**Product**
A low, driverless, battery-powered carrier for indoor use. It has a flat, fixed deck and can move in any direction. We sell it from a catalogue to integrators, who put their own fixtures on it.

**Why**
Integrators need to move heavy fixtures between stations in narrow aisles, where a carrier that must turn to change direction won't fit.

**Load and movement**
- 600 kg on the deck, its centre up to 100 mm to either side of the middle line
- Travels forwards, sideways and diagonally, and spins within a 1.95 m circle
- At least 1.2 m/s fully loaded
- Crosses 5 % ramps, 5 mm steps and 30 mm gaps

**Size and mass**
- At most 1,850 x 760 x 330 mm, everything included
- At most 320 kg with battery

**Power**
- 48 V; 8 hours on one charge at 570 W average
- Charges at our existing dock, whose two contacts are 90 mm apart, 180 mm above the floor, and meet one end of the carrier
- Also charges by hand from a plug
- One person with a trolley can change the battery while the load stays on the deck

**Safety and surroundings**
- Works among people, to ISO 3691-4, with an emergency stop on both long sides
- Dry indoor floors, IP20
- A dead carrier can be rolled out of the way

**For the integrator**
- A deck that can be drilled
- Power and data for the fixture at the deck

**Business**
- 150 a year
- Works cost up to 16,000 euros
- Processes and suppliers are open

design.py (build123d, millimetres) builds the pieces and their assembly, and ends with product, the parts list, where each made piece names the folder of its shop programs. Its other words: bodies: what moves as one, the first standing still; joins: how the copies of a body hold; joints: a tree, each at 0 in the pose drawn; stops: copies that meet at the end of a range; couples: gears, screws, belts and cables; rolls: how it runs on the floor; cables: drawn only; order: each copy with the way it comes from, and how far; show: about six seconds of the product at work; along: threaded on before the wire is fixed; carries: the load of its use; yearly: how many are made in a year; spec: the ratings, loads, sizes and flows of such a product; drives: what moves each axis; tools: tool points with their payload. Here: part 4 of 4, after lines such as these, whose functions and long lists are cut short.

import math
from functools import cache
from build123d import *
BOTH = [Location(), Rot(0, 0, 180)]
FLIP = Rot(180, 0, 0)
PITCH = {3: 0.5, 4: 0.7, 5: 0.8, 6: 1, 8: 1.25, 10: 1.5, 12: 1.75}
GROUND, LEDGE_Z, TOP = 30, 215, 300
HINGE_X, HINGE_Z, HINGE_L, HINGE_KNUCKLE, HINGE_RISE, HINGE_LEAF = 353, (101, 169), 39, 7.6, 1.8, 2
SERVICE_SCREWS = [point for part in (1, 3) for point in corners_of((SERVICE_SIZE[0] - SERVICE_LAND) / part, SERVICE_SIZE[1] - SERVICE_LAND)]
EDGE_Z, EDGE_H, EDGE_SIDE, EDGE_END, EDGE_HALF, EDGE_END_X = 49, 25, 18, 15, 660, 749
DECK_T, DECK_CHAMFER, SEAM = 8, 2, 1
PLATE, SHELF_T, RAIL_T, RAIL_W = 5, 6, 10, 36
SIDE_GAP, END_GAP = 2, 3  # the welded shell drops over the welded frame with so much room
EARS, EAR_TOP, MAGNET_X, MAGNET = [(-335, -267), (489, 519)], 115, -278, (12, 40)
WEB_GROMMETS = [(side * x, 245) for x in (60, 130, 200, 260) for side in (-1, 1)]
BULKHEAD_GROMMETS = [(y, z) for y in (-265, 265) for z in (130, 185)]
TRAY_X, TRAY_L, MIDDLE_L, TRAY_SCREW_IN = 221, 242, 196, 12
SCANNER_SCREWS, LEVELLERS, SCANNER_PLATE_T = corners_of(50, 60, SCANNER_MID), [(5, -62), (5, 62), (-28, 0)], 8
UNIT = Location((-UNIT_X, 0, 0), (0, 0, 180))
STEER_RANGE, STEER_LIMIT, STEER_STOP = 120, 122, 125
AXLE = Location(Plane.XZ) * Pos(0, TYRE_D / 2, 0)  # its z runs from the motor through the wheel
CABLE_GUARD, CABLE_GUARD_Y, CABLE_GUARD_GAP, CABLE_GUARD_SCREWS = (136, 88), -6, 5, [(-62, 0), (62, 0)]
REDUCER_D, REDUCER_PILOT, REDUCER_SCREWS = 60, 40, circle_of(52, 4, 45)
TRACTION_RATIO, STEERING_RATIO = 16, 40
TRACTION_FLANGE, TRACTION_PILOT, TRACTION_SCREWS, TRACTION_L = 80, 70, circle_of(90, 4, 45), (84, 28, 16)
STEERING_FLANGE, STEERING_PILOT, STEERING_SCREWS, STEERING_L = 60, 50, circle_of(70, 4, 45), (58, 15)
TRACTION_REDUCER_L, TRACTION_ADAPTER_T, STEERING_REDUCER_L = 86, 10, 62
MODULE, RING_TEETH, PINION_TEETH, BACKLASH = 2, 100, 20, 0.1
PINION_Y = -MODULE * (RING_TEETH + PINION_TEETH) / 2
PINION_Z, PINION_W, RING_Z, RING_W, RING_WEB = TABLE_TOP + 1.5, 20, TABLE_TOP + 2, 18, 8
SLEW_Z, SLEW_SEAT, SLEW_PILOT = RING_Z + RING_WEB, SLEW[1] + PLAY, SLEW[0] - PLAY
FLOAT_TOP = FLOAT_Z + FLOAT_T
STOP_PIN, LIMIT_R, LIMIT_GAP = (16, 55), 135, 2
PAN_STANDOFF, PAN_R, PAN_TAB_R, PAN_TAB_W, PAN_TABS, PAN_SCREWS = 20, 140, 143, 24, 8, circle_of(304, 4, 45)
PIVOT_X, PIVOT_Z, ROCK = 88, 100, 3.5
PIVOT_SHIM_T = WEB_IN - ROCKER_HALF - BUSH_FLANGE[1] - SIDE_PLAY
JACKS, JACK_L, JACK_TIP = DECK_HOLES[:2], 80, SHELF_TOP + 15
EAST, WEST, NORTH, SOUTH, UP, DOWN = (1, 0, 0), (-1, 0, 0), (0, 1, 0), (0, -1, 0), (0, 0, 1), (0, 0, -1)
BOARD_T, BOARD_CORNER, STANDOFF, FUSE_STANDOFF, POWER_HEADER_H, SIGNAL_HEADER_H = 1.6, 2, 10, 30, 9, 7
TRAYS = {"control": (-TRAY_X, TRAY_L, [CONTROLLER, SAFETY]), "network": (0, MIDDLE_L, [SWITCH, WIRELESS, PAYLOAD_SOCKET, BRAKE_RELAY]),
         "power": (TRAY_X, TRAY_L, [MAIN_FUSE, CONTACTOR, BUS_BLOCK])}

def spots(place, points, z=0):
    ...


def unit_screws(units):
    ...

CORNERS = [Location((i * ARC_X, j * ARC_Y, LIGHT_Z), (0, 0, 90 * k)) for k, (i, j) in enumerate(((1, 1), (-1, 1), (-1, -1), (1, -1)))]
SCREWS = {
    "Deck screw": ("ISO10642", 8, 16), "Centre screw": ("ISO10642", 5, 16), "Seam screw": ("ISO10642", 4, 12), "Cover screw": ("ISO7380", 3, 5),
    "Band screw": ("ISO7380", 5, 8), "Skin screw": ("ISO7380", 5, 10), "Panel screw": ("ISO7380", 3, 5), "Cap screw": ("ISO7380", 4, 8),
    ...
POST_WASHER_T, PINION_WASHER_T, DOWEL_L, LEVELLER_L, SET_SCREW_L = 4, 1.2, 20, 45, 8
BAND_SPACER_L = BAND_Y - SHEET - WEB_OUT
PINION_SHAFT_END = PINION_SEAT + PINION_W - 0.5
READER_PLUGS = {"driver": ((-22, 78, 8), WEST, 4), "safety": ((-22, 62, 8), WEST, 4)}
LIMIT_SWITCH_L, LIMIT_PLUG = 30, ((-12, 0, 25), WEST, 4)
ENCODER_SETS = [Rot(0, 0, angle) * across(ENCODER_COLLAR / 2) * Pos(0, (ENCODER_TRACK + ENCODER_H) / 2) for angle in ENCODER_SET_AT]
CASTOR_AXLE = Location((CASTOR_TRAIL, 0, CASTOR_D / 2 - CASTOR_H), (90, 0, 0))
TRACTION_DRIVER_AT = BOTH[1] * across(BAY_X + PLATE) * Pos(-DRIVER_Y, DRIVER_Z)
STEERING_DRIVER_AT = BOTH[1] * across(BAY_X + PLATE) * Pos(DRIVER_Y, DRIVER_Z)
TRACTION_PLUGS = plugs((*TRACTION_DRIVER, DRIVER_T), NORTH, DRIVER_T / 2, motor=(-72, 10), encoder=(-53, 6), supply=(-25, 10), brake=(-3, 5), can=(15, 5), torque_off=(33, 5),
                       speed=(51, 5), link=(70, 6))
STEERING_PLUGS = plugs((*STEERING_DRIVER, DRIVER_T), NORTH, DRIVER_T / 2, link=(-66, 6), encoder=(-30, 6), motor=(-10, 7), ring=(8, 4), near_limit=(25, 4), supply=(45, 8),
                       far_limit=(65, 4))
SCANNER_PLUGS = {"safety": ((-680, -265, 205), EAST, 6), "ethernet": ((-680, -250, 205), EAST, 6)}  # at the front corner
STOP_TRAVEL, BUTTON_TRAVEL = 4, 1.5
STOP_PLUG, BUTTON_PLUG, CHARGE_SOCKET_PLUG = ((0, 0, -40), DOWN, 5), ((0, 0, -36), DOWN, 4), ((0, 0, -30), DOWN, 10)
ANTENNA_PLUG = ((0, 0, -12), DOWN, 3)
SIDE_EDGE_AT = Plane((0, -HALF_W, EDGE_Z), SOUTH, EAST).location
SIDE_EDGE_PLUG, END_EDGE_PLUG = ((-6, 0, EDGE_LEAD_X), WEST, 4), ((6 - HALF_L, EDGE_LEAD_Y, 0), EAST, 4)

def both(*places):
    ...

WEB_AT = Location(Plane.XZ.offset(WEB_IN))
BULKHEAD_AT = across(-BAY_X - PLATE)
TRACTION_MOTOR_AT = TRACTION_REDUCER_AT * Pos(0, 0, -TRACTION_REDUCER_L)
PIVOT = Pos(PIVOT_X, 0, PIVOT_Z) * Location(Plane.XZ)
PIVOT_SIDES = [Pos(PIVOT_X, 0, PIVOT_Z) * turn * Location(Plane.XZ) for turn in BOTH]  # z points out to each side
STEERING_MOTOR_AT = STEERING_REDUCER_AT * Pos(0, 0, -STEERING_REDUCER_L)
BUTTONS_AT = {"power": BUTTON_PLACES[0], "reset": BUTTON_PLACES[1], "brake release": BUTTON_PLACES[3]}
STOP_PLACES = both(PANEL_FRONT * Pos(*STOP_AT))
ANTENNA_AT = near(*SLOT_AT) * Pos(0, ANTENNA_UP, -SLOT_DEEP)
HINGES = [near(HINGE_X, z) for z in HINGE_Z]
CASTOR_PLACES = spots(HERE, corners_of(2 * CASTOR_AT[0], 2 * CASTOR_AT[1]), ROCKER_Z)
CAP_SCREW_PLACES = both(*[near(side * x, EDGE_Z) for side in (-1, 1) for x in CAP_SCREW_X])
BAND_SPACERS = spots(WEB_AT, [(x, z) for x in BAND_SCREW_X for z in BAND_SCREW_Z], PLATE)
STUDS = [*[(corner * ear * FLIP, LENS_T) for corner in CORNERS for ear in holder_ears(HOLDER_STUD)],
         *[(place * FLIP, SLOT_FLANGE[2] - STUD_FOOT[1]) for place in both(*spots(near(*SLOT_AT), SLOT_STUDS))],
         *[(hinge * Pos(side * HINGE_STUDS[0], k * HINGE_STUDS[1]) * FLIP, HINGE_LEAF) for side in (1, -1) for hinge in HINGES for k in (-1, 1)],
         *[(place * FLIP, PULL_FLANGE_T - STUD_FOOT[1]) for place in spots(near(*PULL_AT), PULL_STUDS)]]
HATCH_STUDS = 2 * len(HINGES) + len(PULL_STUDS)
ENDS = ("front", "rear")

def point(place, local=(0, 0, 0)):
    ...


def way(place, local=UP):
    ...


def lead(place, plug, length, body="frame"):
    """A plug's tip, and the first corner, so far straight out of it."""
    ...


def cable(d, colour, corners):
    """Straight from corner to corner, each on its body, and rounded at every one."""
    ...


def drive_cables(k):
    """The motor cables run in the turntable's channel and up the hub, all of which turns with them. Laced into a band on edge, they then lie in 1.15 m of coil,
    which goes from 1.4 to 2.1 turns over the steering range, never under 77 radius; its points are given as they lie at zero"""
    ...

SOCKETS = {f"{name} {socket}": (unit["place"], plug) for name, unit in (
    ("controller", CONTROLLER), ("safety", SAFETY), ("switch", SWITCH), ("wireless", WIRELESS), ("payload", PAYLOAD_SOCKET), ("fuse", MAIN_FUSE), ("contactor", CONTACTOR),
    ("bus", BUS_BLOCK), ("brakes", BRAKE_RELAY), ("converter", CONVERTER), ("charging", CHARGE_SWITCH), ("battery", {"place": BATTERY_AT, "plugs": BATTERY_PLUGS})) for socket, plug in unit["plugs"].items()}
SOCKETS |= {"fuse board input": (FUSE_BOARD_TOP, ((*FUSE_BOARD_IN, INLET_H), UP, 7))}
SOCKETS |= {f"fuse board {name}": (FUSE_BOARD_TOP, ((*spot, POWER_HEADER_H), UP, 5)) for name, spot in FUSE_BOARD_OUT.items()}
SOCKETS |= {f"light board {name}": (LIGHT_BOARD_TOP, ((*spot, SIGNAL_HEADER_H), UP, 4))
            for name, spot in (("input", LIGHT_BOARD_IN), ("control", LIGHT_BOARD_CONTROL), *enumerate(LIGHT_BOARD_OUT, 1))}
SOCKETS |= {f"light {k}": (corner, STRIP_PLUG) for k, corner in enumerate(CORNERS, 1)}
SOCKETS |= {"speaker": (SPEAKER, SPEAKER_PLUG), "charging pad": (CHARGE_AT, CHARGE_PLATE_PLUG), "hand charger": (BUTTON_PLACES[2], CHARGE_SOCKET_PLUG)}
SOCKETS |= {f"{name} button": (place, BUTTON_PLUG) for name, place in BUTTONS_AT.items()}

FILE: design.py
for k, (end, turn) in enumerate(zip(ENDS, BOTH)):
    SOCKETS |= {f"{end} traction {name}": (turn * TRACTION_DRIVER_AT, TRACTION_PLUGS[name]) for name in ("supply", "brake", "can", "torque_off", "speed")}
    SOCKETS |= {f"{end} scanner {name}": (turn, plug) for name, plug in SCANNER_PLUGS.items()}
    SOCKETS |= {f"{end} steering supply": (turn * STEERING_DRIVER_AT, STEERING_PLUGS["supply"]), f"{end} stop": (STOP_PLACES[k], STOP_PLUG),
                f"{end} angle": (turn * UNIT * Pos(0, 0, FLOAT_TOP), READER_PLUGS["safety"]),
                f"{end} edge": (turn * Pos(0, 0, EDGE_Z), END_EDGE_PLUG), f"{('near', 'far')[k]} edge": (turn * SIDE_EDGE_AT, SIDE_EDGE_PLUG),
                f"{('near', 'far')[k]} antenna": (turn * ANTENNA_AT, ANTENNA_PLUG)}


def wire(colour, start, end, out=0, back=0, *corners, starts_on="frame"):
    """From socket to socket: so far straight out of each, and round these corners on the frame between."""
    d = min(SOCKETS[start][1][2], SOCKETS[end][1][2])
    first, last = lead(*SOCKETS[start], out, starts_on), lead(*SOCKETS[end], back)
    return cable(d, colour, first[:2 if out else 1] + [("frame", at) for at in corners] + last[:2 if back else 1][::-1])


HARNESS = [
    # 48 V
    wire("red", "battery plus", "fuse battery", 67, 0),
    wire("red", "fuse contactor", "contactor fuse", 45, 40),
    wire("red", "contactor bus", "bus plus", 40, 40),
    wire("black", "battery minus", "bus minus", 32, 20, (260, -165, 285), (260, 0, 285)),
    wire("orange", "bus front_traction", "front traction supply", 190, 44, (-25, 148, 285), (-50, 173, 285), (-315, 173, 285)),
    wire("orange", "bus front_steering", "front steering supply", 275, 39, (-145, 82, 280)),
    wire("orange", "bus rear_traction", "rear traction supply", 70, 39, (295, -45, 280)),
    wire("orange", "bus rear_steering", "rear steering supply", 30, 34, (320, 190, 275)),
    wire("red", "fuse converter", "converter plus", 20, 30, (140, -120, 210), (140, 155, 210), (140, 185, 240), (140, 215, 240), (-40, 215, 60)),
    wire("black", "bus converter", "converter minus", 45, 19, (135, 175, 245), (135, 215, 245), (0, 215, 110)),
    wire("grey", "power button", "battery switch", 44, 21, (-362.5, -245, 179), (-342.5, -265, 199), (-162.5, -265, 199)),
    # charging
    wire("orange", "charging pad", "charging plate", 23.5, 20, (755, 30, 210), (755, 70, 170), (755, 235, 170), (395, 235, 170), (355, 275, 130), (295, 275, 130)),
    wire("orange", "charging battery", "battery dock", 80, 32, (200, 200, 250), (165, 165, 285), (165, -60, 285), (60, -165, 285)),
    wire("orange", "hand charger", "battery hand", 50, 31, (377.5, 245, 179), (352.5, 270, 179), (267.5, 270, 179), (267.5, 210, 239), (222.5, 165, 284), (222.5, -75, 284),
         (132.5, -165, 284)),
    wire("grey", "controller charger", "charging coil", 25, 87.5, (25, 15, 270), (25, 185, 270), (115, 185, 270)),
    # 24 V
    wire("blue", "converter output", "fuse board input", 35, 32.5, (-35, 284, 110)),
    wire("blue", "fuse board safety", "safety power", 119.4, 76.5, (-20, 242, 205), (-50, 212, 235), (-95, 167, 235), (-95, -128, 235)),
    wire("blue", "fuse board controller", "controller power", 29.4, 14, (10, 217, 130), (-120, 217, 260), (-170, 167, 210), (-170, 12, 210)),
    wire("blue", "fuse board switch", "switch power", 69.4, 11, (30, 212, 145), (-65, 212, 240), (-40, 187, 265), (-40, -63, 265)),
    wire("blue", "fuse board wireless", "wireless power", 154.4, 32, (50, 222, 250), (50, 192, 250), (25, 192, 275), (25, 62, 275)),
    wire("blue", "fuse board payload", "payload power", 134.4, 13, (70, 207, 245), (45, 182, 220)),
    wire("blue", "fuse board lights", "light board input", 124.4, 38, (50, 202, 240), (50, 162, 280), (50, 47, 280)),
    wire("blue", "fuse board drives", "brakes power", 129.4, 20, (100, 242, 215), (55, 197, 260)),
    wire("blue", "brakes front", "front traction brake", 30, 29, (30, -135, 270), (-140, -135, 270)),
    wire("blue", "brakes rear", "rear traction brake", 25, 24, (335, -130, 265)),
    wire("grey", "brakes release", "brake release button", 35, 24, (55, -45, 275), (215, 115, 275), (255, 155, 235), (255, 245, 235), (300, 245, 190), (330, 275, 190),
         (525, 275, 190), (535, 265, 180)),
    # stop circuit
    wire("yellow", "safety controller", "controller safety", 15, 22.5, (-160, -50, 210), (-160, 25, 210)),
    wire("yellow", "safety contactor", "contactor coil", 25, 66.5, (-140, -85, 240), (25, -85, 240), (90, -20, 240)),
    wire("yellow", "safety brakes", "brakes safety", 85, 17.5, (-80, -115, 240), (-15, -115, 240)),
    wire("yellow", "safety front_drives", "front traction torque_off", 15, 39, (-275, -35, 280)),
    wire("yellow", "safety front_speed", "front traction speed", 40, 39, (-310, -10, 280)),
    wire("yellow", "front angle", "safety front_angle", 113, 10, (-392, -48, 247), (-330, -48, 247), (-310, -68, 267), starts_on="front rocker"),
    wire("yellow", "safety front_scanner", "front scanner safety", 35, 50, (-275, -180, 275), (-255, -200, 255), (-320, -265, 190), (-615, -265, 190)),
    wire("yellow", "safety front_stop", "front stop", 15, 20, (-295, -135, 275), (-295, -170, 240), (-260, -205, 240), (-320, -265, 180)),
    wire("yellow", "safety rear_drives", "rear traction torque_off", 35, 34, (370, -140, 275)),
    wire("yellow", "safety rear_speed", "rear traction speed", 45, 24, (-30, -115, 285), (-20, -115, 275), (295, -115, 275), (305, -105, 265)),
    wire("yellow", "rear angle", "safety rear_angle", 113, 37, (392, 48, 247), (310, 48, 247), (295, 63, 262), (145, 63, 262), (130, 63, 277), (-15, -82, 277),
         starts_on="rear rocker"),
    wire("yellow", "safety rear_scanner", "rear scanner safety", 35, 15, (-25, -60, 275), (210, 175, 275), (210, 210, 240), (245, 245, 205), (310, 310, 205), (620, 310, 205)),
    wire("yellow", "safety rear_stop", "rear stop", 15, 19, (-230, -45, 270), (-200, -45, 240), (-200, 240, 240), (270, 240, 240), (320, 240, 190), (335, 255, 190),
         (500, 255, 190)),
    wire("grey", "safety reset", "reset button", 20, 34, (-260, -130, 260), (-270, -140, 250), (-270, -245, 250), (-330, -245, 190), (-340, -255, 180)),
    wire("black", "safety front_edge", "front edge", 20, 19, (-285, -140, 260), (-270, -125, 245), (-270, 210, 245), (-325, 265, 190), (-345, 265, 190), (-370, 240, 165),
         (-800, 240, 165), (-800, 155, 165), (-800, 155, 65)),
    wire("black", "safety rear_edge", "rear edge", 19, 14, (-190, -193, 259), (-190, -243, 209), (-170, -263, 209), (325, -263, 209), (370, -263, 164), (395, -238, 164),
         (805, -238, 164), (805, -168, 164), (795, -158, 154), (795, -158, 59)),
    wire("black", "safety near_edge", "near edge", 40, 19, (-255, -170, 280), (-255, -245, 205), (-320, -310, 205), (-465, -310, 60), (-475, -300, 50)),
    wire("black", "safety far_edge", "far edge", 20, 19, (-70, 90, 260), (-25, 90, 215), (80, 195, 215), (250, 195, 215), (250, 195, 245), (250, 245, 245), (285, 245, 245),
         (340, 245, 190), (340, 310, 125), (480, 310, 125), (535, 310, 70), (545, 300, 60)),
    # data
    wire("violet", "controller front_can", "front traction can", 35, 39, (-325, 120, 280)),
    wire("violet", "controller rear_can", "rear traction can", 25, 34, (15, 45, 270), (30, 45, 285), (150, 45, 285), (160, 35, 275), (250, 35, 275)),
    wire("violet", "controller battery", "battery data", 90, 37, (-95, 90, 210), (-95, -165, 210), (-60, -200, 245)),
    wire("violet", "controller payload", "payload data", 25, 25, (-115, 175, 220)),
    wire("green", "controller ethernet", "switch controller", 40, 65),
    wire("green", "switch wireless", "wireless ethernet", 25, 25),
    wire("green", "switch front_scanner", "front scanner ethernet", 75, 50, (-185, -130, 240), (-260, -205, 240), (-260, -240, 205), (-330, -310, 205), (-570, -310, 205)),
    wire("green", "switch rear_scanner", "rear scanner ethernet", 32, 50, (245, 165, 275), (270, 190, 250), (270, 240, 250), (305, 240, 215), (330, 265, 190), (615, 265, 190)),
    wire("black", "wireless near_antenna", "near antenna", 17, 51.5, (-20, 20, 260), (-20, 20, 235), (240, -240, 235), (290, -240, 285), (450, -240, 285)),
    wire("black", "wireless far_antenna", "far antenna", 42, 21.5, (-100, 40, 285), (-220, 160, 285), (-330, 270, 175)),
    # lights and sound
    wire("grey", "controller lights", "light board control", 150, 16.5, (-25, 60, 240)),
    wire("grey", "light board 1", "light 1", 46.4, 17, (160, 110, 270), (190, 140, 240), (190, 235, 240), (230, 235, 200), (310, 315, 200), (650, 315, 200), (675, 315, 175),
         (815, 175, 175)),
    wire("grey", "light board 2", "light 2", 31.4, 10.5, (-80, 195, 255), (-195, 195, 255), (-245, 245, 205), (-315, 315, 205), (-625, 315, 205)),
    wire("grey", "light board 3", "light 3", 11, 22, (57, 35, 253.5), (57, -15, 253.5), (-163, -235, 253.5), (-198, -235, 288.5), (-583, -235, 288.5), (-698, -235, 173.5),
         (-728, -235, 173.5), (-793, -170, 173.5)),
    wire("grey", "light board 4", "light 4", 21.4, 100, (50, 45, 245), (50, -245, 245), (280, -245, 245), (330, -245, 195), (355, -270, 195), (545, -270, 195)),
    wire("grey", "controller speaker", "speaker", 20, 17, (-175, 105, 245), (-250, 180, 245), (-250, 215, 245), (-250, 215, 110)),
]
CABLES = HARNESS + drive_cables(0) + drive_cables(1)


# ---------------------------------------------------------------- product

BLUE, BLACK, GREY = "#3c73c4 paint", "#2a2a2c paint", "dark grey paint"


def made(material, finish, *names):
    return {name: {"folder": name.lower().replace(" ", "_"), "material": material, "finish": finish} for name in names}


def bought(what, material, finish, grams, *threads, **more):
    return {"bought": what, "material": material, "finish": finish, "grams": grams, **({"threads": list(threads)} if threads else {}), **more}


def thread(d, z0, z1, at=(0, 0), male=False, pitch=None):
    return {"male": male, "d": d, "pitch": pitch or PITCH[d], "from": [*at, z0], "to": [*at, z1]}


def named(name, count, first=1):
    return [f"{name}-{k}" for k in range(first, first + count)]


def of(k, *names, count=1):
    """The copies that belong to end, corner or side k."""
    return [copy for name in names for copy in named(name, count, k * count + 1)]


def put(names, come_from=None, travel=60):
    step = {"put": [names] if isinstance(names, str) else names}
    return step if come_from is None else {**step, "from": list(come_from), "travel": travel}


def group(name, *steps):
    return {"group": name, "steps": list(steps)}


def against(direction):
    return [-value for value in direction]


TRACTION_SERVO = "servo motor 48 V 750 W, 2.4 N m, 3000 rpm rated and 3500 at most, 80 flange, with 4 N m spring brake and two-channel safety encoder"
STEERING_SERVO = "servo motor 48 V 200 W, 0.64 N m, 3000 rpm, 60 flange, with encoder"
TRACTION_GEAR = "planetary reducer 60, two stages, 16:1, 44 N m and 70 peak, input flange 80 with pilot 70 and keyed bore 19, keyed shaft 16, sealed and greased"
STEERING_GEAR = "planetary reducer 60, two stages, 40:1, 40 N m, sealed and greased"
SLEWING_RING = "crossed roller slewing bearing 80 x 165 x 22, sealed, through holes in both rings, static 50.9 kN"
BALL_BEARING = "ball bearing 61816-2RS, clearance C3, 80 x 100 x 10, static 15 kN"
CASTOR = "twin-wheel swivel castor 100, antistatic polyurethane, plate 104 x 104, 135 high, 400 kg"
LASER_SCANNER = "safety laser scanner 275 degrees, switched field sets, 24 V 4 W"
STOP_BUTTON = "emergency stop button 22 mm, low 40 mm head, twist release, 2 NC"
PUSH_BUTTON = "panel push button 25 mm, momentary, flush, 24 V 3 A"
POWER_BUTTON = "panel push button switch 25 mm, latching, flush, 60 V 1 A"
CHARGING_PLATE = "charging contact plate, two poles, 60 V 60 A"
ANTENNA = "Wi-Fi antenna 2.4 and 5 GHz, right angle, on a bulkhead socket"
HINGE = "butt hinge 39 x 48 x 2, black steel, two 4.5 mm holes a leaf"

PIECES = {
    **made("structural steel S355", GREY, "Base plate", "Web", "Bulkhead", "Shelf", "End plate", "Bumper plate", "Top rail", "Centre beam", "Tray bearer"),
    **made("structural steel S355", GREY, "Pivot lug", "Side rail", "Rail strut", "Bumper rib", "Rocker", "Rocker lug"),
    **made("mild steel S235", GREY, "Battery rail"),
    **made("mild steel S235", BLACK, "Front deck", "Rear deck", "Seam strap"),
    **made("steel DC01", BLACK, "Deck cover"),
    **made("steel DC01", BLUE, "Front skin", "Rear skin", "Ledge", "Band", "Hatch", "Hatch stiffener", "Control panel", "Panel frame", "Service cover", "Service frame"),
    **made("mild steel S235", "zinc steel", "Control tray", "Network tray", "Power tray"),
    **made("structural steel S355", "zinc steel", "Floating plate", "Turntable", "Wheel leg"),
    **made("steel DC01", "zinc steel", "Pinion guard", "Cable guard"),
    **made("aluminium 5052-H32", "aluminium", "Cable pan"),
    **made("PA12", "#3c73c4 plastic", "Pull cup"),
    **made("rubber", "black rubber", "Cable clamp"),
    **made("steel C45", "blackened steel", "Steering hub", "Spindle", "Wheel hub", "Bearing spacer", "Inner spacer", "Hub cover", "Rocker post"),
    **made("steel C45", "ground steel", "Pivot pin"),
    **made("alloy steel 42CrMo4", "blackened steel", "Ring gear", "Pinion"),
    **made("aluminium 6061-T6", "black anodised aluminium", "Scanner plate"),
    **made("acetal (POM)", "white plastic", "Runner"),
    **made("acrylic", "#19e8ff plastic", "Diffuser"),
    **made("acrylic", "clear", "Light holder"),
    **made("ABS", "#2c2c2e plastic", "Antenna pocket", "Side cap", "End cap", "Cable drum"),
    **made("FR4", "green", "Fuse board", "Light board"),
    **{name: {"bought": f"{standard} M{d}x{length}", "finish": "blackened steel"} for name, (standard, d, length) in SCREWS.items() if name != "Jack screw"},
    "Jack screw": bought(f"socket head cap screw M10 x {JACK_L}, threaded to the head, 10.9, with a nylon locking patch", "alloy steel", "blackened steel", 52, thread(10, 0, -JACK_L, male=True)),
    **{name: {"bought": "ISO4032 M6"} for name in ("Stud lock nut", "Lower levelling nut", "Upper levelling nut")},
    "Pivot bush": bought("flanged composite bush 20 x 23 x 11.5, ISO 3547", "mild steel strip with sintered bronze and PTFE lining", "tin-plated steel", 11),
    "Pivot shim": bought(f"shim rings DIN 988 20 x 28, pack of {PIVOT_SHIM_T:g}", "mild steel", "steel", 4),
    "Skin shim": bought(f"slotted shim 25 x 25 x {SIDE_GAP}, for M5", "stainless steel 304", "steel", 8),
    "Guard spacer": bought(f"spacer sleeve 4.3 x 8 x {CABLE_GUARD_GAP}", "mild steel", "zinc steel", 1.4),
    "Out stop": bought("knurled thumb screw DIN 653 M8 x 12", "mild steel", "zinc steel", 38, thread(8, 0, -12, male=True)),
    "Levelling stud": {"bought": f"ROD M6x{LEVELLER_L}"},
    "Leg dowel": {"bought": "ISO2338 6x20"},
    "Stop pin": bought(f"hardened dowel pin {STOP_PIN[0]} m6 x {STOP_PIN[1]}, steel, ISO 8734", "hardened steel, 60 HRC", "ground steel", 87),
    "Encoder set screw": {"bought": f"ISO4026 M4x{SET_SCREW_L}"},
    "Limit switch nut": {"bought": "ISO4035 M8x1"},
    "Antenna nut": {"bought": "ISO4035 M6x0.75"},
    "Clinch nut": {"bought": "CLINCH M4"},
    "Hatch magnet": bought(f"grub screw M{MAGNET[0]} x {MAGNET[1]} with a neodymium holding magnet, 11 N", "steel with a neodymium magnet", "zinc steel", 30, thread(MAGNET[0], 0, MAGNET[1], male=True)),
    "Magnet lock nut": {"bought": f"ISO4035 M{MAGNET[0]}"},
    "Post washer": bought("heavy washer DIN 6340 M8, 23 x 4, hardened", "steel C45", "blackened steel", 11),
    "Pinion washer": bought("penny washer M5, 20 x 1.2, zinc steel", "mild steel", "zinc steel", 3),
    "Weld stud": bought("large-flange weld stud M4 x 10, steel 4.8, copper plated", "mild steel S235", "copper plated steel", 1.5, thread(4, 1, 10, male=True)),
    "Flange nut": bought("flange nut M4, DIN 6923", "mild steel", "zinc steel", 1.3, thread(4, 0, 4.65)),
    "Panel nut": bought("panel lock nut M25 x 1", "nickel brass", "nickel", 9, thread(25, 0, 4, pitch=1)),
    "Band spacer": bought(f"hexagon spacer M5 x {BAND_SPACER_L:g}, male-female, steel", "mild steel", "zinc steel", 18, thread(5, 0, -8, male=True), thread(5, BAND_SPACER_L, BAND_SPACER_L - 10)),
    "Board standoff": bought("hexagon standoff M3 x 10, male-female, brass", "brass", "brass", 2, thread(3, 0, -6, male=True), thread(3, STANDOFF, STANDOFF - 6)),
    "Fuse board standoff": bought("hexagon standoff M3 x 30, male-female, brass", "brass", "brass", 6, thread(3, 0, -PLATE, male=True), thread(3, FUSE_STANDOFF, FUSE_STANDOFF - 6)),
    "Pan standoff": bought("hexagon standoff M4 x 20, male-female, steel", "mild steel", "zinc steel", 6.5, thread(4, 0, -8, male=True), thread(4, PAN_STANDOFF, PAN_STANDOFF - 8)),
    "Grommet": bought("rubber grommet for a 40 mm hole, 40 x 32, 5 mm panel", "rubber", "black rubber", 7, flexible=True),
    "Circlip": bought("shaft circlip DIN 471 80 x 2.5, groove 76.5 x 2.65", "spring steel", "blackened spring steel", 28, flexible=True),
    "Castor plate": bought(CASTOR, "mild steel", "zinc steel", 850),
    "Castor fork": bought(CASTOR, "mild steel", "zinc steel", 900),
    "Castor wheel": bought(CASTOR, "polyurethane on an aluminium centre", "#28282a plastic", 330),
    "Tyre": bought("press-on polyurethane tyre 150 x 60, 93 Shore A, on a steel band of 120 H7 bore", "polyurethane on a steel band", "#b8542a plastic", 900),
    "Wheel bearing outer ring": bought(BALL_BEARING, "bearing steel", "ground steel", 75),
    "Wheel bearing inner ring": bought(BALL_BEARING, "bearing steel", "ground steel", 77),
    "Slewing outer ring": bought(SLEWING_RING, "bearing steel", "ground steel", 1479),
    "Slewing inner ring": bought(SLEWING_RING, "bearing steel", "ground steel", 1121),
    "Traction motor": bought(TRACTION_SERVO, "aluminium, electrical steel and copper", "black paint", 1800),
    "Traction rotor": bought(TRACTION_SERVO, "steel with neodymium magnets", "steel", 800),
    "Traction brake": bought(TRACTION_SERVO, "steel and copper", "zinc steel", 650),
    "Traction motor encoder": bought(TRACTION_SERVO, "pa6", "black plastic", 80),
    "Traction reducer": bought(TRACTION_GEAR, "steel", "steel", 1100, *[thread(5, 0, -11, at) for at in REDUCER_SCREWS],
                               *[thread(6, -TRACTION_REDUCER_L, TRACTION_ADAPTER_T - TRACTION_REDUCER_L, at) for at in TRACTION_SCREWS]),
    "Traction reducer output": bought(TRACTION_GEAR, "steel", "ground steel", 280),
    "Traction reducer sun": bought(TRACTION_GEAR, "steel", "ground steel", 120),
    "Steering motor": bought(STEERING_SERVO, "aluminium, electrical steel and copper", "black paint", 650),
    "Steering rotor": bought(STEERING_SERVO, "steel with neodymium magnets", "steel", 250),
    "Steering motor encoder": bought(STEERING_SERVO, "pa6", "black plastic", 60),
    "Steering reducer": bought(STEERING_GEAR, "steel", "steel", 750, *[thread(5, 0, -11, at) for at in REDUCER_SCREWS],
                               *[thread(4, -STEERING_REDUCER_L, 9 - STEERING_REDUCER_L, at) for at in STEERING_SCREWS]),
    "Steering reducer output": bought(STEERING_GEAR, "steel", "ground steel", 260, thread(5, PINION_SHAFT_END, PINION_SHAFT_END - 14)),
    "Steering reducer sun": bought(STEERING_GEAR, "steel", "ground steel", 90),
    "Encoder ring": bought("magnetic encoder ring 102, bore 66, absolute 18 bit, with set screw collar", "stainless steel", "steel", 270,
                           *[{**thread(4, 0, 0), "from": point(place), "to": point(place, (0, 0, -SET_SCREW_L))} for place in ENCODER_SETS]),
    "Encoder reader": bought("magnetic encoder reader, absolute 18 bit, two independent channels, 5 V", "pbt", "black plastic", 30),
    "Limit switch": bought("inductive proximity switch M8 x 1, flush, angled plug, 24 V, 3 mm range", "nickel brass", "nickel", 15, thread(8, 0, LIMIT_SWITCH_L, male=True, pitch=1)),
    "Traction driver": bought("servo driver 48 V, 20 A, 60 A peak, 24 V logic supply, CAN, safe torque off, encoder and brake looped through", "aluminium", "black anodised aluminium", 680),
    "Steering driver": bought("servo driver 48 V, 10 A, 30 A peak, 24 V logic supply, CAN, safe torque off", "aluminium", "black anodised aluminium", 480),
    "Navigation controller": bought("mobile robot navigation controller with inertial sensor, 24 V 20 W", "aluminium", "aluminium", 800),
    "Safety controller": bought("two-channel safety controller with speed and position monitoring, four encoder inputs, 24 V 8 W", "pc", "yellow plastic", 420),
    "Brake relay": bought("two-channel safety relay, force-guided contacts, 24 V 3 A", "pc", "yellow plastic", 140),
    "Ethernet switch": bought("industrial Ethernet switch, five ports, 24 V 3 W", "aluminium", "grey paint", 180),
    "Wireless client": bought("industrial Wi-Fi client 802.11 a/b/g/n/ac, 24 V 5 W", "aluminium", "grey paint", 200),
    "Payload socket": bought("payload connection box, 24 V 5 A and CAN", "pa6", "grey plastic", 90),
    "Main fuse": bought("fuse holder with 100 A main fuse and 10 A tap, 58 V", "pa6", "red plastic", 160),
    "Main contactor": bought("sealed DC contactor 150 A with precharge, coil 24 V 3 W", "pa6", "black plastic", 350),
    "Distribution block": bought("two-pole power distribution block 125 A, with two 40 A and two 15 A fuses, 58 V", "pa6 and brass", "grey plastic", 330),
    "Converter": bought("DC-DC converter 48 V to 24 V, 300 W", "aluminium", "aluminium", 650),
    "Charging contactor": bought("two-pole charging contactor 80 A with fuse and charger detection, coil 24 V", "pa6", "grey plastic", 600),
    "Battery": bought("LiFePO4 battery pack 48 V 96 Ah with BMS protection, thermistors, isolator, switch input and two fused charging inlets", "cells in a steel case", "#30343a paint", 42000),
    "Speaker": bought("full-range loudspeaker 62 x 62 x 33, 8 ohm, 5 W", "zinc steel", "zinc steel", 140),
    "Scanner base": bought(LASER_SCANNER, "aluminium", "#d8c51c paint", 300, *[thread(5, 0, 10, at) for at in SCANNER_SCREWS]),
    "Scanner housing": bought(LASER_SCANNER, "pc", "#202022 plastic", 260),
    "Scanner window": bought(LASER_SCANNER, "pc", "#3a3a3e plastic", 110),
    "Scanner display": bought(LASER_SCANNER, "pc", "#3fb52a plastic", 2),
    "Light strip": bought("flexible LED light strip 8 x 4, cast in polyurethane, cyan, 24 V 2 W", "polyurethane", "white plastic", 8),
    "Antenna socket": bought(ANTENNA, "brass", "brass", 6, thread(6, 0, -9, male=True, pitch=0.75)),
    "Antenna rod": bought(ANTENNA, "tpe", "black plastic", 8),
    "Hinge fixed leaf": bought(HINGE, "mild steel", "blackened steel", 22),
    "Hinge moving leaf": bought(HINGE, "mild steel", "blackened steel", 16),
    "Stop button body": bought(STOP_BUTTON, "pa6", "black plastic", 12, thread(22, 0, -14, male=True, pitch=1.5)),
    "Stop button head": bought(STOP_BUTTON, "pa6", "#e01414 plastic", 14),
    "Stop button nut": bought(STOP_BUTTON, "pa6", "grey plastic", 4, thread(22, 0, 6, pitch=1.5)),
    "Stop button contacts": bought(STOP_BUTTON, "pa6", "grey plastic", 28),
    "Push button body": bought(PUSH_BUTTON, "stainless steel 304", "#85827c paint", 34, thread(25, 0, -16, male=True, pitch=1)),
    "Push button cap": bought(PUSH_BUTTON, "stainless steel 304", "#85827c paint", 8),
    "Power button body": bought(POWER_BUTTON, "stainless steel 304", "#85827c paint", 34, thread(25, 0, -16, male=True, pitch=1)),
    "Power button cap": bought(POWER_BUTTON, "stainless steel 304", "#85827c paint", 8),
    "Charging socket": bought("finger-safe panel socket for manual charging, two poles and a pilot, 60 V 50 A", "pa6 and brass", "black plastic", 40, thread(25, 0, -16, male=True, pitch=1)),
    "Charging plate": bought(CHARGING_PLATE, "pa6", "black plastic", 150),
    "Charging contact": bought(CHARGING_PLATE, "copper", "copper", 70),
    "Side edge": bought("safety switching edge 25 x 18, 1320 long, 8.2 kohm, self-adhesive", "rubber EPDM", "#333335 rubber", 450),
    "End edge": bought("safety switching edge 25 x 15, 750 long, 8.2 kohm, self-adhesive", "rubber EPDM", "#333335 rubber", 220),
}

BODIES, JOINTS, STOPS, COUPLES, DRIVES, WHEELS = {"frame": []}, [], [], [], [], []
JOINS = [["Base plate-1", copy, "weld"] for name in ("Web", "Bulkhead", "Battery rail", "Side rail") for copy in named(name, 2)]  # MIG fillets
JOINS += [["Panel frame-1", "Front skin-1", "weld"], ["Panel frame-2", "Rear skin-1", "weld"], ["Hatch stiffener-1", "Hatch-1", "weld"],
          ["Service frame-1", "Front skin-1", "weld"], ["Service frame-1", "Rear skin-1", "weld"]]  # spot welds
JOINS += [["Front skin-1", "Rear skin-1", "weld"]]
DRIVE_STEPS = []

for k, end in enumerate(ENDS):
    at = BOTH[k] * UNIT
    one = lambda name: f"{name}-{k + 1}"
    other = lambda name: f"{name}-{2 - k}"
    out, back = way(at * AXLE), way(at * AXLE, DOWN)
    BODIES |= {
        f"{end} rocker": [*of(k, "Rocker", "Floating plate", "Ring gear", "Slewing outer ring", "Encoder reader", "Cable pan"),
                          *of(k, "Rocker lug", "Pivot bush", "Castor plate", "Jack screw", "Stop pin", "Reader screw", "Limit switch", "Limit switch nut", count=2),
                          *of(k, "Rocker post", "Pan standoff", "Pan screw", count=4), *of(k, "Castor bolt", "Post washer", "Post screw", count=8), *of(k, "Outer ring screw", count=10)],
        f"{end} carrier": [*of(k, "Slewing inner ring", "Steering hub", "Encoder ring", "Turntable", "Pinion guard", "Cable guard", "Cable clamp", "Cable drum", "Steering reducer", "Steering motor",
                               "Steering motor encoder", "Wheel leg", "Traction motor", "Traction brake", "Traction motor encoder", "Spindle", "Traction reducer", "Inner spacer", "Circlip"),
                           *of(k, "Leg dowel", "Wheel bearing inner ring", "Guard screw", "Encoder set screw", "Guard spacer", "Cable guard screw", count=2),
                           *of(k, "Drum screw", count=3), *of(k, "Spindle screw", count=5), *of(k, "Inner ring screw", count=10),
                           *of(k, "Steering reducer screw", "Steering motor screw", "Leg screw", "Traction motor screw", "Reducer screw", count=4)],
        f"{end} wheel": [*of(k, "Wheel hub", "Tyre", "Hub cover", "Bearing spacer", "Traction reducer output"), *of(k, "Wheel bearing outer ring", count=2), *of(k, "Hub screw", count=6)],
        f"{end} traction rotor": of(k, "Traction rotor", "Traction reducer sun"),
        f"{end} pinion": of(k, "Pinion", "Pinion washer", "Pinion screw", "Steering reducer output"),
        f"{end} steering rotor": of(k, "Steering rotor", "Steering reducer sun"),
        f"{end} stop button": [one("Stop button head")],
    }
    hinge = lambda name, on, moves, place: {"name": f"{end} {name}", "type": "hinge", "on": f"{end} {on}", "moves": f"{end} {moves}", "at": point(at * place), "axis": way(at * place)}
    JOINTS += [
        {"name": f"{end} suspension", "type": "hinge", "on": "frame", "moves": f"{end} rocker", "at": point(at * PIVOT), "axis": way(at * PIVOT), "range": [-ROCK, ROCK], "holds_by": "load"},
        {**hinge("steering", "rocker", "carrier", Pos(0, 0, SLEW_Z)), "range": [-STEER_RANGE, STEER_RANGE]},
        {**hinge("traction", "carrier", "wheel", AXLE), "axis": SOUTH},
        {**hinge("traction rotor", "carrier", "traction rotor", TRACTION_MOTOR_AT), "axis": SOUTH},
        hinge("pinion", "carrier", "pinion", Pos(0, PINION_Y, PINION_Z)),
        hinge("steering rotor", "carrier", "steering rotor", STEERING_MOTOR_AT),
        {"name": f"{end} stop button", "type": "slide", "on": "frame", "moves": f"{end} stop button", "at": point(STOP_PLACES[k]), "axis": way(STOP_PLACES[k], DOWN), "range": [0, STOP_TRAVEL]},
    ]
    STOPS += [{"joint": f"{end} suspension", "at": angle, "between": of(k, "Rocker", "Shelf")} for angle in (-ROCK, ROCK)]
    COUPLES += [
        {"follows": f"{end} traction rotor", "drive": f"{end} traction", "ratio": TRACTION_RATIO, "between": of(k, "Traction reducer sun", "Traction reducer output"), "unit": True},
        {"follows": f"{end} pinion", "drive": f"{end} steering", "ratio": RING_TEETH / PINION_TEETH, "between": of(k, "Pinion", "Ring gear")},
        {"follows": f"{end} steering rotor", "drive": f"{end} pinion", "ratio": STEERING_RATIO, "between": of(k, "Steering reducer sun", "Steering reducer output"), "unit": True},
    ]
    # traction: 2.4 N m x 16 x 0.94, and 191 rpm for 1.5 m/s; steering: 0.64 N m x 200 x 0.9 gives 115, which the driver holds to 60
    DRIVES += [{"joint": f"{end} traction", "by": of(k, "Traction motor", "Traction rotor"), "rated": 35, "peak": 70, "speed": 1146, "brake": True},
               {"joint": f"{end} steering", "by": of(k, "Steering motor", "Steering rotor"), "rated": 60, "peak": 120, "speed": 90}]
    WHEELS += [[f"{end} traction", one("Tyre")]]
    JOINS += [[a, b, "weld"] for a, b in (
        (one("Web"), one("Bulkhead")), (one("Web"), other("Bulkhead")), (one("Web"), one("Shelf")), (one("Web"), other("Shelf")), (one("Shelf"), one("Bulkhead")),
        (one("End plate"), one("Shelf")), (one("End plate"), other("Web")), (one("Bumper plate"), one("Shelf")), (one("Top rail"), one("Web")),
        (one("Top rail"), "Centre beam-1"), (one("Tray bearer"), other("Web")),
        (one("Ledge"), "Front skin-1"), (one("Ledge"), "Rear skin-1"))]
    for n in (0, 1):
        lug, strut, rib, rocker_lug, bush = of(2 * k + n, "Pivot lug", "Rail strut", "Bumper rib", "Rocker lug", "Pivot bush")
        JOINS += [[a, b, "weld"] for a, b in ((lug, one("Shelf")), (strut, lug), (strut, f"Side rail-{2 - (k + n) % 2}"), (rib, one("Shelf")), (rib, one("Bumper plate")), (rocker_lug, one("Rocker")))]
        JOINS += [[bush, rocker_lug, "press"]]
    JOINS += [[pin, one("Floating plate"), "press"] for pin in of(k, "Stop pin", count=2)] + [[pin, one("Wheel leg"), "press"] for pin in of(k, "Leg dowel", count=2)]
    JOINS += [[race, one("Wheel hub"), "press"] for race in of(k, "Wheel bearing outer ring", count=2)]
    JOINS += [[one("Tyre"), one("Wheel hub"), "press"], [one("Cable clamp"), one("Steering hub"), "press"], [one("End edge"), f"{end.title()} skin-1", "glue"],
              [one("Side edge"), "Front skin-1", "glue"], [one("Side edge"), "Rear skin-1", "glue"]]
    bearing = lambda n: of(2 * k + n, "Wheel bearing outer ring", "Wheel bearing inner ring")
    post_end = lambda n, direction: [put(of(2 * k + n, "Post washer", count=4), direction), put(of(2 * k + n, "Post screw", count=4), direction)]
    sides = [way(at * side) for side in PIVOT_SIDES]
    DRIVE_STEPS += [
        group(f"{end} rocker", put(one("Rocker")), put(of(k, "Rocker lug", count=2), DOWN), *[put(of(2 * k + n, "Pivot bush"), side, 30) for n, side in enumerate(sides)],
              *[put([*of(2 * k + n, "Castor plate", "Castor fork"), *of(2 * k + n, "Castor wheel", count=2)], DOWN) for n in (0, 1)], put(of(k, "Castor bolt", count=8), DOWN, 160),
              put(of(k, "Rocker post", count=4), UP), *post_end(0, DOWN)),
        put(f"@{end} rocker", DOWN, 220), put(of(k, "Pivot shim", count=2), DOWN, 120),
        *[step for n, side in enumerate(sides) for step in (put(of(2 * k + n, "Pivot pin"), side, 140), put(of(2 * k + n, "Pin screw", count=3), side, 140))],
        group(f"{end} steering gear", put(of(k, "Steering reducer", "Steering reducer output", "Steering reducer sun")),
              put(of(k, "Steering motor", "Steering rotor", "Steering motor encoder"), DOWN), put(of(k, "Steering motor screw", count=4), DOWN, 90)),
        group(f"{end} floating plate", put(one("Floating plate")), put(of(k, "Stop pin", count=2), UP, 80), put(of(k, "Slewing outer ring", "Slewing inner ring"), DOWN, 80),
              put(one("Ring gear"), DOWN, 80), put(of(k, "Outer ring screw", count=10), UP)),
        group(f"{end} steering unit", put(one("Turntable")), put(f"@{end} steering gear", DOWN), put(of(k, "Steering reducer screw", count=4), UP),
              put(one("Pinion"), UP), put(one("Pinion washer"), UP), put(one("Pinion screw"), UP), put(one("Steering hub"), UP),
              put(f"@{end} floating plate", UP, 100), put(of(k, "Inner ring screw", count=10), UP, 80), put(one("Pinion guard"), way(at, SOUTH), 70),
              put(of(k, "Guard screw", count=2), way(at, SOUTH)), put(of(k, "Guard spacer", count=2), DOWN), put(one("Cable guard"), DOWN, 40), put(of(k, "Cable guard screw", count=2), DOWN),
              put(one("Cable clamp"), UP), put(one("Encoder ring"), UP),
              *[put(screw, way(at * place), 20) for screw, place in zip(of(k, "Encoder set screw", count=2), ENCODER_SETS)], put(one("Encoder reader"), UP),
              put(of(k, "Reader screw", count=2), UP),
              *[step for n in (0, 1) for step in (group(f"{end} limit switch {n + 1}", put(of(2 * k + n, "Limit switch")), put(of(2 * k + n, "Limit switch nut"), DOWN)),
                                                  put(f"@{end} limit switch {n + 1}", UP))],
              put(of(k, "Pan standoff", count=4), UP), put(one("Cable drum"), UP), put(of(k, "Drum screw", count=3), UP), put(one("Cable pan"), UP), put(of(k, "Pan screw", count=4), UP)),
        put(f"@{end} steering unit", UP, 290), *post_end(1, UP), put(of(k, "Jack screw", count=2), UP, 120),
        group(f"{end} hub", put(one("Wheel hub")), put(one("Tyre"), out, 80), put(bearing(0), out, 80), put(of(k, "Bearing spacer", "Inner spacer"), out, 80), put(bearing(1), out, 80)),
        group(f"{end} wheel unit", put(one("Spindle")), put(one("Wheel leg"), back), put(of(k, "Spindle screw", count=5), back),
              put(of(k, "Traction reducer", "Traction reducer output", "Traction reducer sun"), back, 130), put(of(k, "Reducer screw", count=4), out),
              put(f"@{end} hub", out, 100), put(one("Circlip"), out), put(one("Hub cover"), out), put(of(k, "Hub screw", count=6), out),
              put(of(k, "Traction motor", "Traction rotor", "Traction brake", "Traction motor encoder"), back), put(of(k, "Traction motor screw", count=4), back, 150),
              put(of(k, "Leg dowel", count=2), UP)),
        put(f"@{end} wheel unit", DOWN, 200), put(of(k, "Leg screw", count=4), DOWN, 180),
    ]

for k, place in enumerate(CASTOR_PLACES):
    BODIES |= {f"castor fork {k + 1}": of(k, "Castor fork"), f"castor wheels {k + 1}": of(k, "Castor wheel", count=2)}
    JOINTS += [{"name": f"castor swivel {k + 1}", "type": "hinge", "on": f"{ENDS[k // 2]} rocker", "moves": f"castor fork {k + 1}", "at": point(place), "axis": UP},
               {"name": f"castor wheels {k + 1}", "type": "hinge", "on": f"castor fork {k + 1}", "moves": f"castor wheels {k + 1}", "at": point(place * CASTOR_AXLE), "axis": SOUTH}]
    WHEELS += [[f"castor wheels {k + 1}", *of(k, "Castor wheel", count=2)]]
    JOINS += [[*of(k, "Light strip", "Light holder"), "glue"], [*of(k, "Diffuser", "Light holder"), "glue"]]

for (name, place), cap in zip(BUTTONS_AT.items(), ["Power button cap-1", *named("Push button cap", 2)]):
    BODIES[f"{name} button"] = [cap]
    JOINTS += [{"name": f"{name} button", "type": "slide", "on": "frame", "moves": f"{name} button", "at": point(place), "axis": way(place, DOWN), "range": [0, BUTTON_TRAVEL]}]

on_hatch = lambda name: named(name, HATCH_STUDS, len(STUDS) - HATCH_STUDS + 1)
BODIES["hatch"] = ["Hatch-1", "Hatch stiffener-1", "Pull cup-1", *named("Hinge moving leaf", 2), *on_hatch("Weld stud"), *on_hatch("Flange nut")]
JOINTS += [{"name": "hatch", "type": "hinge", "on": "frame", "moves": "hatch", "at": point(HINGES[0], (0, 0, HINGE_RISE)), "axis": UP, "range": [0, 178],
            "holds_by": ["Hatch magnet-1", "Hatch-1"]}]
STOPS += [{"joint": "hatch", "at": 0, "between": ["Hatch-1", "Hatch magnet-1"]}]
skin_at = lambda place: "Front skin-1" if place.position.X < 0 else "Rear skin-1"
JOINS += [[copy, "Hatch-1" if copy in BODIES["hatch"] else skin_at(place), "weld"] for copy, (place, _) in zip(named("Weld stud", len(STUDS)), STUDS)]  # stud welds
JOINS += [[copy, skin_at(place), "press"] for copy, place in zip(named("Clinch nut", 8), CAP_SCREW_PLACES)]


def by_way(name, places, travel=60, first=1):
    """Steps that put copies on along their own z, those with one direction together."""
    ways = {}
    for copy, place in zip(named(name, len(places), first), places):
        ways.setdefault(tuple(way(place)), []).append(copy)
    return [put(names, direction, travel) for direction, names in ways.items()]


def tray_steps(name, first_screw, *on):
    count = len(unit_screws(TRAYS[name][2]))
    return [put(f"{name.title()} tray-1"), put([f"{unit}-1" for unit in on], UP), put(named("Unit screw", count, first_screw), UP, 80)]


STUD_PLACES = [place for place, _ in STUDS]
SIDES, OUTWARD = (SOUTH, NORTH), (WEST, EAST)
ORDER = [
    group("frame", put("Base plate-1"), put(named("Battery rail", 2), UP), put(named("Side rail", 2), UP), put(named("Bulkhead", 2), UP), put(named("Web", 2), UP, 280),
          *[put(of(k, "Shelf"), OUTWARD[k], 480) for k in (0, 1)], put(named("Pivot lug", 4), DOWN, 130),
          *[put(of(k, "Rail strut", count=2), OUTWARD[k], 240) for k in (0, 1)], put(named("End plate", 2), UP, 160),
          *[put(of(k, "Bumper plate"), OUTWARD[k]) for k in (0, 1)], put(named("Bumper rib", 4), DOWN, 130),
          put(named("Tray bearer", 2), UP, 110), put(named("Top rail", 2), UP), put("Centre beam-1", UP)),
    put("@frame"), put("Hatch magnet-1", SOUTH), put("Magnet lock nut-1", NORTH, 40),
    *by_way("Grommet", both(*spots(WEB_AT, WEB_GROMMETS), *spots(BULKHEAD_AT, BULKHEAD_GROMMETS)), 30),
    put(named("Runner", 2), SOUTH, 540), put(named("Runner screw", 8), UP, 240),
    *[step for k in (0, 1) for step in ({"put": of(k, "Traction driver"), "path": [way(BOTH[k], (0, -5, 0)), [0, 0, 140]]}, put(of(k, "Steering driver"), UP, 140),
                                        put(of(k, "Driver screw", count=8), OUTWARD[k], 50))],
    # the four castors are shimmed to one plane; those shims aren't drawn
    *DRIVE_STEPS,
    group("network tray", *tray_steps("network", 7, "Ethernet switch", "Wireless client", "Payload socket", "Brake relay"), put(named("Board standoff", 4), UP),
          put("Light board-1", UP), put(named("Board screw", 4), UP)),
    {"put": ["@network tray"], "path": [[-TRAY_X, 0, 0], [0, 0, 120]]},
    group("control tray", *tray_steps("control", 1, "Navigation controller", "Safety controller")), put("@control tray", UP, 120),
    group("power tray", *tray_steps("power", 15, "Main fuse", "Main contactor", "Distribution block")), put("@power tray", UP, 120),
    put(named("Tray screw", 12), UP, 110),
    put(["Converter-1", "Charging contactor-1", "Speaker-1"], UP, 280), put(named("Unit screw", 6, 21), UP, 280), put(named("Speaker screw", 4), UP, 280),
    put(named("Fuse board standoff", 6), UP, 280), put("Fuse board-1", UP, 280), put(named("Board screw", 6, 5), UP, 280),
    put("Battery-1", SOUTH, 560), put(named("Battery screw", 2), SOUTH, 130), put("Out stop-1", SOUTH, 130),
    put(named("Levelling stud", 6), UP, 170), put(named("Stud lock nut", 6), UP, 170), put(named("Lower levelling nut", 6), UP, 140),
    *[step for k, end in enumerate(ENDS) for step in (
        group(f"{end} scanner", put(of(k, "Scanner base", "Scanner housing", "Scanner window", "Scanner display")), put(of(k, "Scanner plate"), DOWN), put(of(k, "Scanner screw", count=4), DOWN)),
        put(f"@{end} scanner", UP, 130))],
    put(named("Upper levelling nut", 6), UP, 120),
    *by_way("Band spacer", both(*BAND_SPACERS), 130),
    group("hatch", put("Hatch-1"), put("Hatch stiffener-1", NORTH), put(on_hatch("Weld stud"), NORTH), put("Pull cup-1", NORTH)),
    group("shell", put("Front skin-1"), put("Rear skin-1", EAST), put(named("Ledge", 2), UP),
          *[put(of(k, "Panel frame"), against(SIDES[k])) for k in (0, 1)], put("Service frame-1", SOUTH), *by_way("Weld stud", STUD_PLACES[:-HATCH_STUDS]),
          *by_way("Clinch nut", [place * FLIP for place in CAP_SCREW_PLACES]),
          *[step for k, corner in enumerate(CORNERS) for step in (
              group(f"light {k + 1}", put(of(k, "Light holder")), put(of(k, "Light strip"), way(corner, (-1, -1, 0)))),
              put(f"@light {k + 1}", way(corner, (-1, -1, 0))), put(of(k, "Diffuser"), way(corner, (1, 1, 0))))],
          *[step for k in (0, 1) for step in (
              put(of(k, "Antenna pocket"), against(SIDES[k])), put(of(k, "Antenna socket", "Antenna rod"), SIDES[k]), put(of(k, "Antenna nut"), against(SIDES[k])))],
          put("@hatch", SOUTH), *[put(of(k, "Hinge fixed leaf", "Hinge moving leaf"), NORTH) for k in (0, 1)], *by_way("Flange nut", STUD_PLACES)),
    put("@shell", UP, 300),
    put(named("Skin shim", 4), UP, 40), *[put(of(k, "Skin screw", count=2), SIDES[k]) for k in (0, 1)],
    put("Service cover-1", NORTH), put(named("Service screw", len(SERVICE_SCREWS)), NORTH),
    *[put(of(k, "Band"), UP, 100) for k in (0, 1)],
    *[step for k in (0, 1) for step in (put(named("Band screw", 4, 8 * k + 1), SIDES[k], 100), put(named("Band screw", 4, 8 * k + 5), OUTWARD[k], 100))],
    *[step for k, fittings in enumerate(([of(0, "Power button body", "Power button cap"), of(0, "Push button body", "Push button cap")],
                                         [["Charging socket-1"], of(1, "Push button body", "Push button cap")])) for step in (
        group(f"{ENDS[k]} panel", put(of(k, "Control panel")), put(of(k, "Stop button body", "Stop button head"), SIDES[k]), put(of(k, "Stop button nut"), against(SIDES[k])),
              put(of(k, "Stop button contacts"), against(SIDES[k])), *[put(fitting, SIDES[k]) for fitting in fittings], put(of(k, "Panel nut", count=2), against(SIDES[k]))),
        put(f"@{ENDS[k]} panel", SIDES[k]), put(of(k, "Panel screw", count=6), SIDES[k]))],
    put(["Charging plate-1", *named("Charging contact", 2)], EAST), put(named("Charging plate screw", 2), EAST),
    *[step for k in (0, 1) for step in (put(of(k, "Side edge"), SIDES[k]), put(of(k, "End edge"), OUTWARD[k], 130))],
    *[put(of(k, "Side cap", "End cap", count=2), SIDES[k]) for k in (0, 1)],
    *by_way("Cap screw", CAP_SCREW_PLACES),
    put("Front deck-1", UP),
    group("rear deck", put("Rear deck-1"), put(named("Seam strap", 2), DOWN), put(named("Seam screw", 4), UP)), put("@rear deck", EAST, 900),
    put(named("Deck screw", 8) + named("Centre screw", 10), UP), put("Deck cover-1", UP), put(named("Cover screw", 4), UP),
]

product = {
    "name": "Omnidirectional under-drive mobile robot, 600 kg",
    "yearly": 150,
    "pieces": PIECES,
    "bodies": BODIES,
    "joins": JOINS,
    "joints": JOINTS,
    "stops": STOPS,
    "couples": COUPLES,
    "drives": DRIVES,
    "rolls": {"along": WEST, "wheels": WHEELS},
    "tools": [{"on": "Front deck-1", "at": [-SEAM, 0, TOP], "payload_kg": 600}],
    "carries": [{"on": ["Front deck-1", "Rear deck-1"], "newtons": 5890}],
    # Rails
    #   48 V, 100 A: battery, through its isolator and 25 mm2 leads, the main fuse and the main contactor, to the distribution block, which fuses each driver's lead
    #   48 V, 10 A: the main fuse's tap, ahead of the contactor, to the converter
    #   24 V, 12.5 A: converter, to the fuse board: safety controller with its sensors 3 A, controller 3 A, switch 2 A, wireless client 2 A, payload 7.5 A, lights 2 A, drives 3 A
    #   24 V, 3 A: that last output, to the brake relay, and on to each traction driver: one pair for the drivers' logic and the limit switches, and one switched pair for the brake
    #   5 V, 0.2 A: each driver, to its encoders
    #   58 V, 40 A: charging plate, through the charging contactor, to the battery's dock inlet; the plate is dead until the controller has found the dock
    #   58 V, 40 A: hand socket, straight to the battery's hand inlet, which opens only for the charger's pilot and needs no 24 V; it wakes a flat pack, and the plate stays dead
    #   The latching power button is the battery management's switch input: off, the pack's output and so every rail is dead
    # At each end
    #   traction motor, 19 A, 38 A peak: traction driver (60 A peak, supply 2 x 6 mm2 fused 40 A), by the 10 mm orange cable, 3 x 2.5 mm2, through the steering hub
    #   traction brake, 24 V 0.5 A: both contacts of the brake relay, looped through the driver to a pair in that cable; it closes when the relay drops, whatever the driver does
    #   steering motor, 5.5 A, 11 A peak: steering driver (30 A peak, supply 2 x 2.5 mm2 fused 15 A), by the 7 mm orange cable, 3 x 1 mm2, through the steering hub
    #   both motor encoders: their driver's feedback input, by the 6 mm green cables through the steering hub
    #   steering ring encoder and both limit switches: the steering driver's second feedback and limit inputs, by the 4 mm green and grey cables
    #   speed and heading: the traction encoder's two channels, looped through its driver, and the ring reader's second channel go to the safety controller (yellow),
    #     which limits the speed and chooses the scanners' fields from them
    #   drivers: CAN from the controller (violet) and two torque-off channels from the safety controller (yellow); the link passes these and 24 V on to the steering driver
    #   scanner: 24 V, two safety outputs and the field-select lines at the safety controller (yellow), scan data at the Ethernet switch (green)
    #   stop button: two channels at the safety controller (yellow). Stop category 1: the drivers ramp down, and at standstill or after 1 s at most
    #     it takes the torque off all four and drops the brake relay and the main contactor
    #   end edge and side edge (black): inputs of the safety controller
    # Reset button: safety controller. Brake release button: while it is held, it feeds both brakes past the relay's contacts, so a stopped robot can be pushed
    # Speaker: controller. Four corner lights: light board. Two antennas: wireless client. Battery management: CAN at the controller. There is no fan
    # The coiled cables are made for drag chains. The others are tied to the frame every 150 mm; the ties aren't drawn
    "cables": CABLES,
    "order": ORDER,
    "show": [{"light": True, "seconds": 0.3}, {"move": {"roll": 700}, "seconds": 1.8}, {"move": {"front steering": 90, "rear steering": 90}, "seconds": 1},
             {"move": {"front steering": -90}, "seconds": 2}, {"move": {"front steering": 0, "rear steering": 0}, "seconds": 1}, {"move": {"roll": 0}, "seconds": 1.6}],
    "spec": {"size": [1680, 686, 300], "grams": 291000, "volts": 48, "watts": 570, "run_hours": 8, "ip": 20,
             "loads": [{"joint": drive["joint"], "newton_metres": drive["peak"]} for drive in DRIVES]},
}
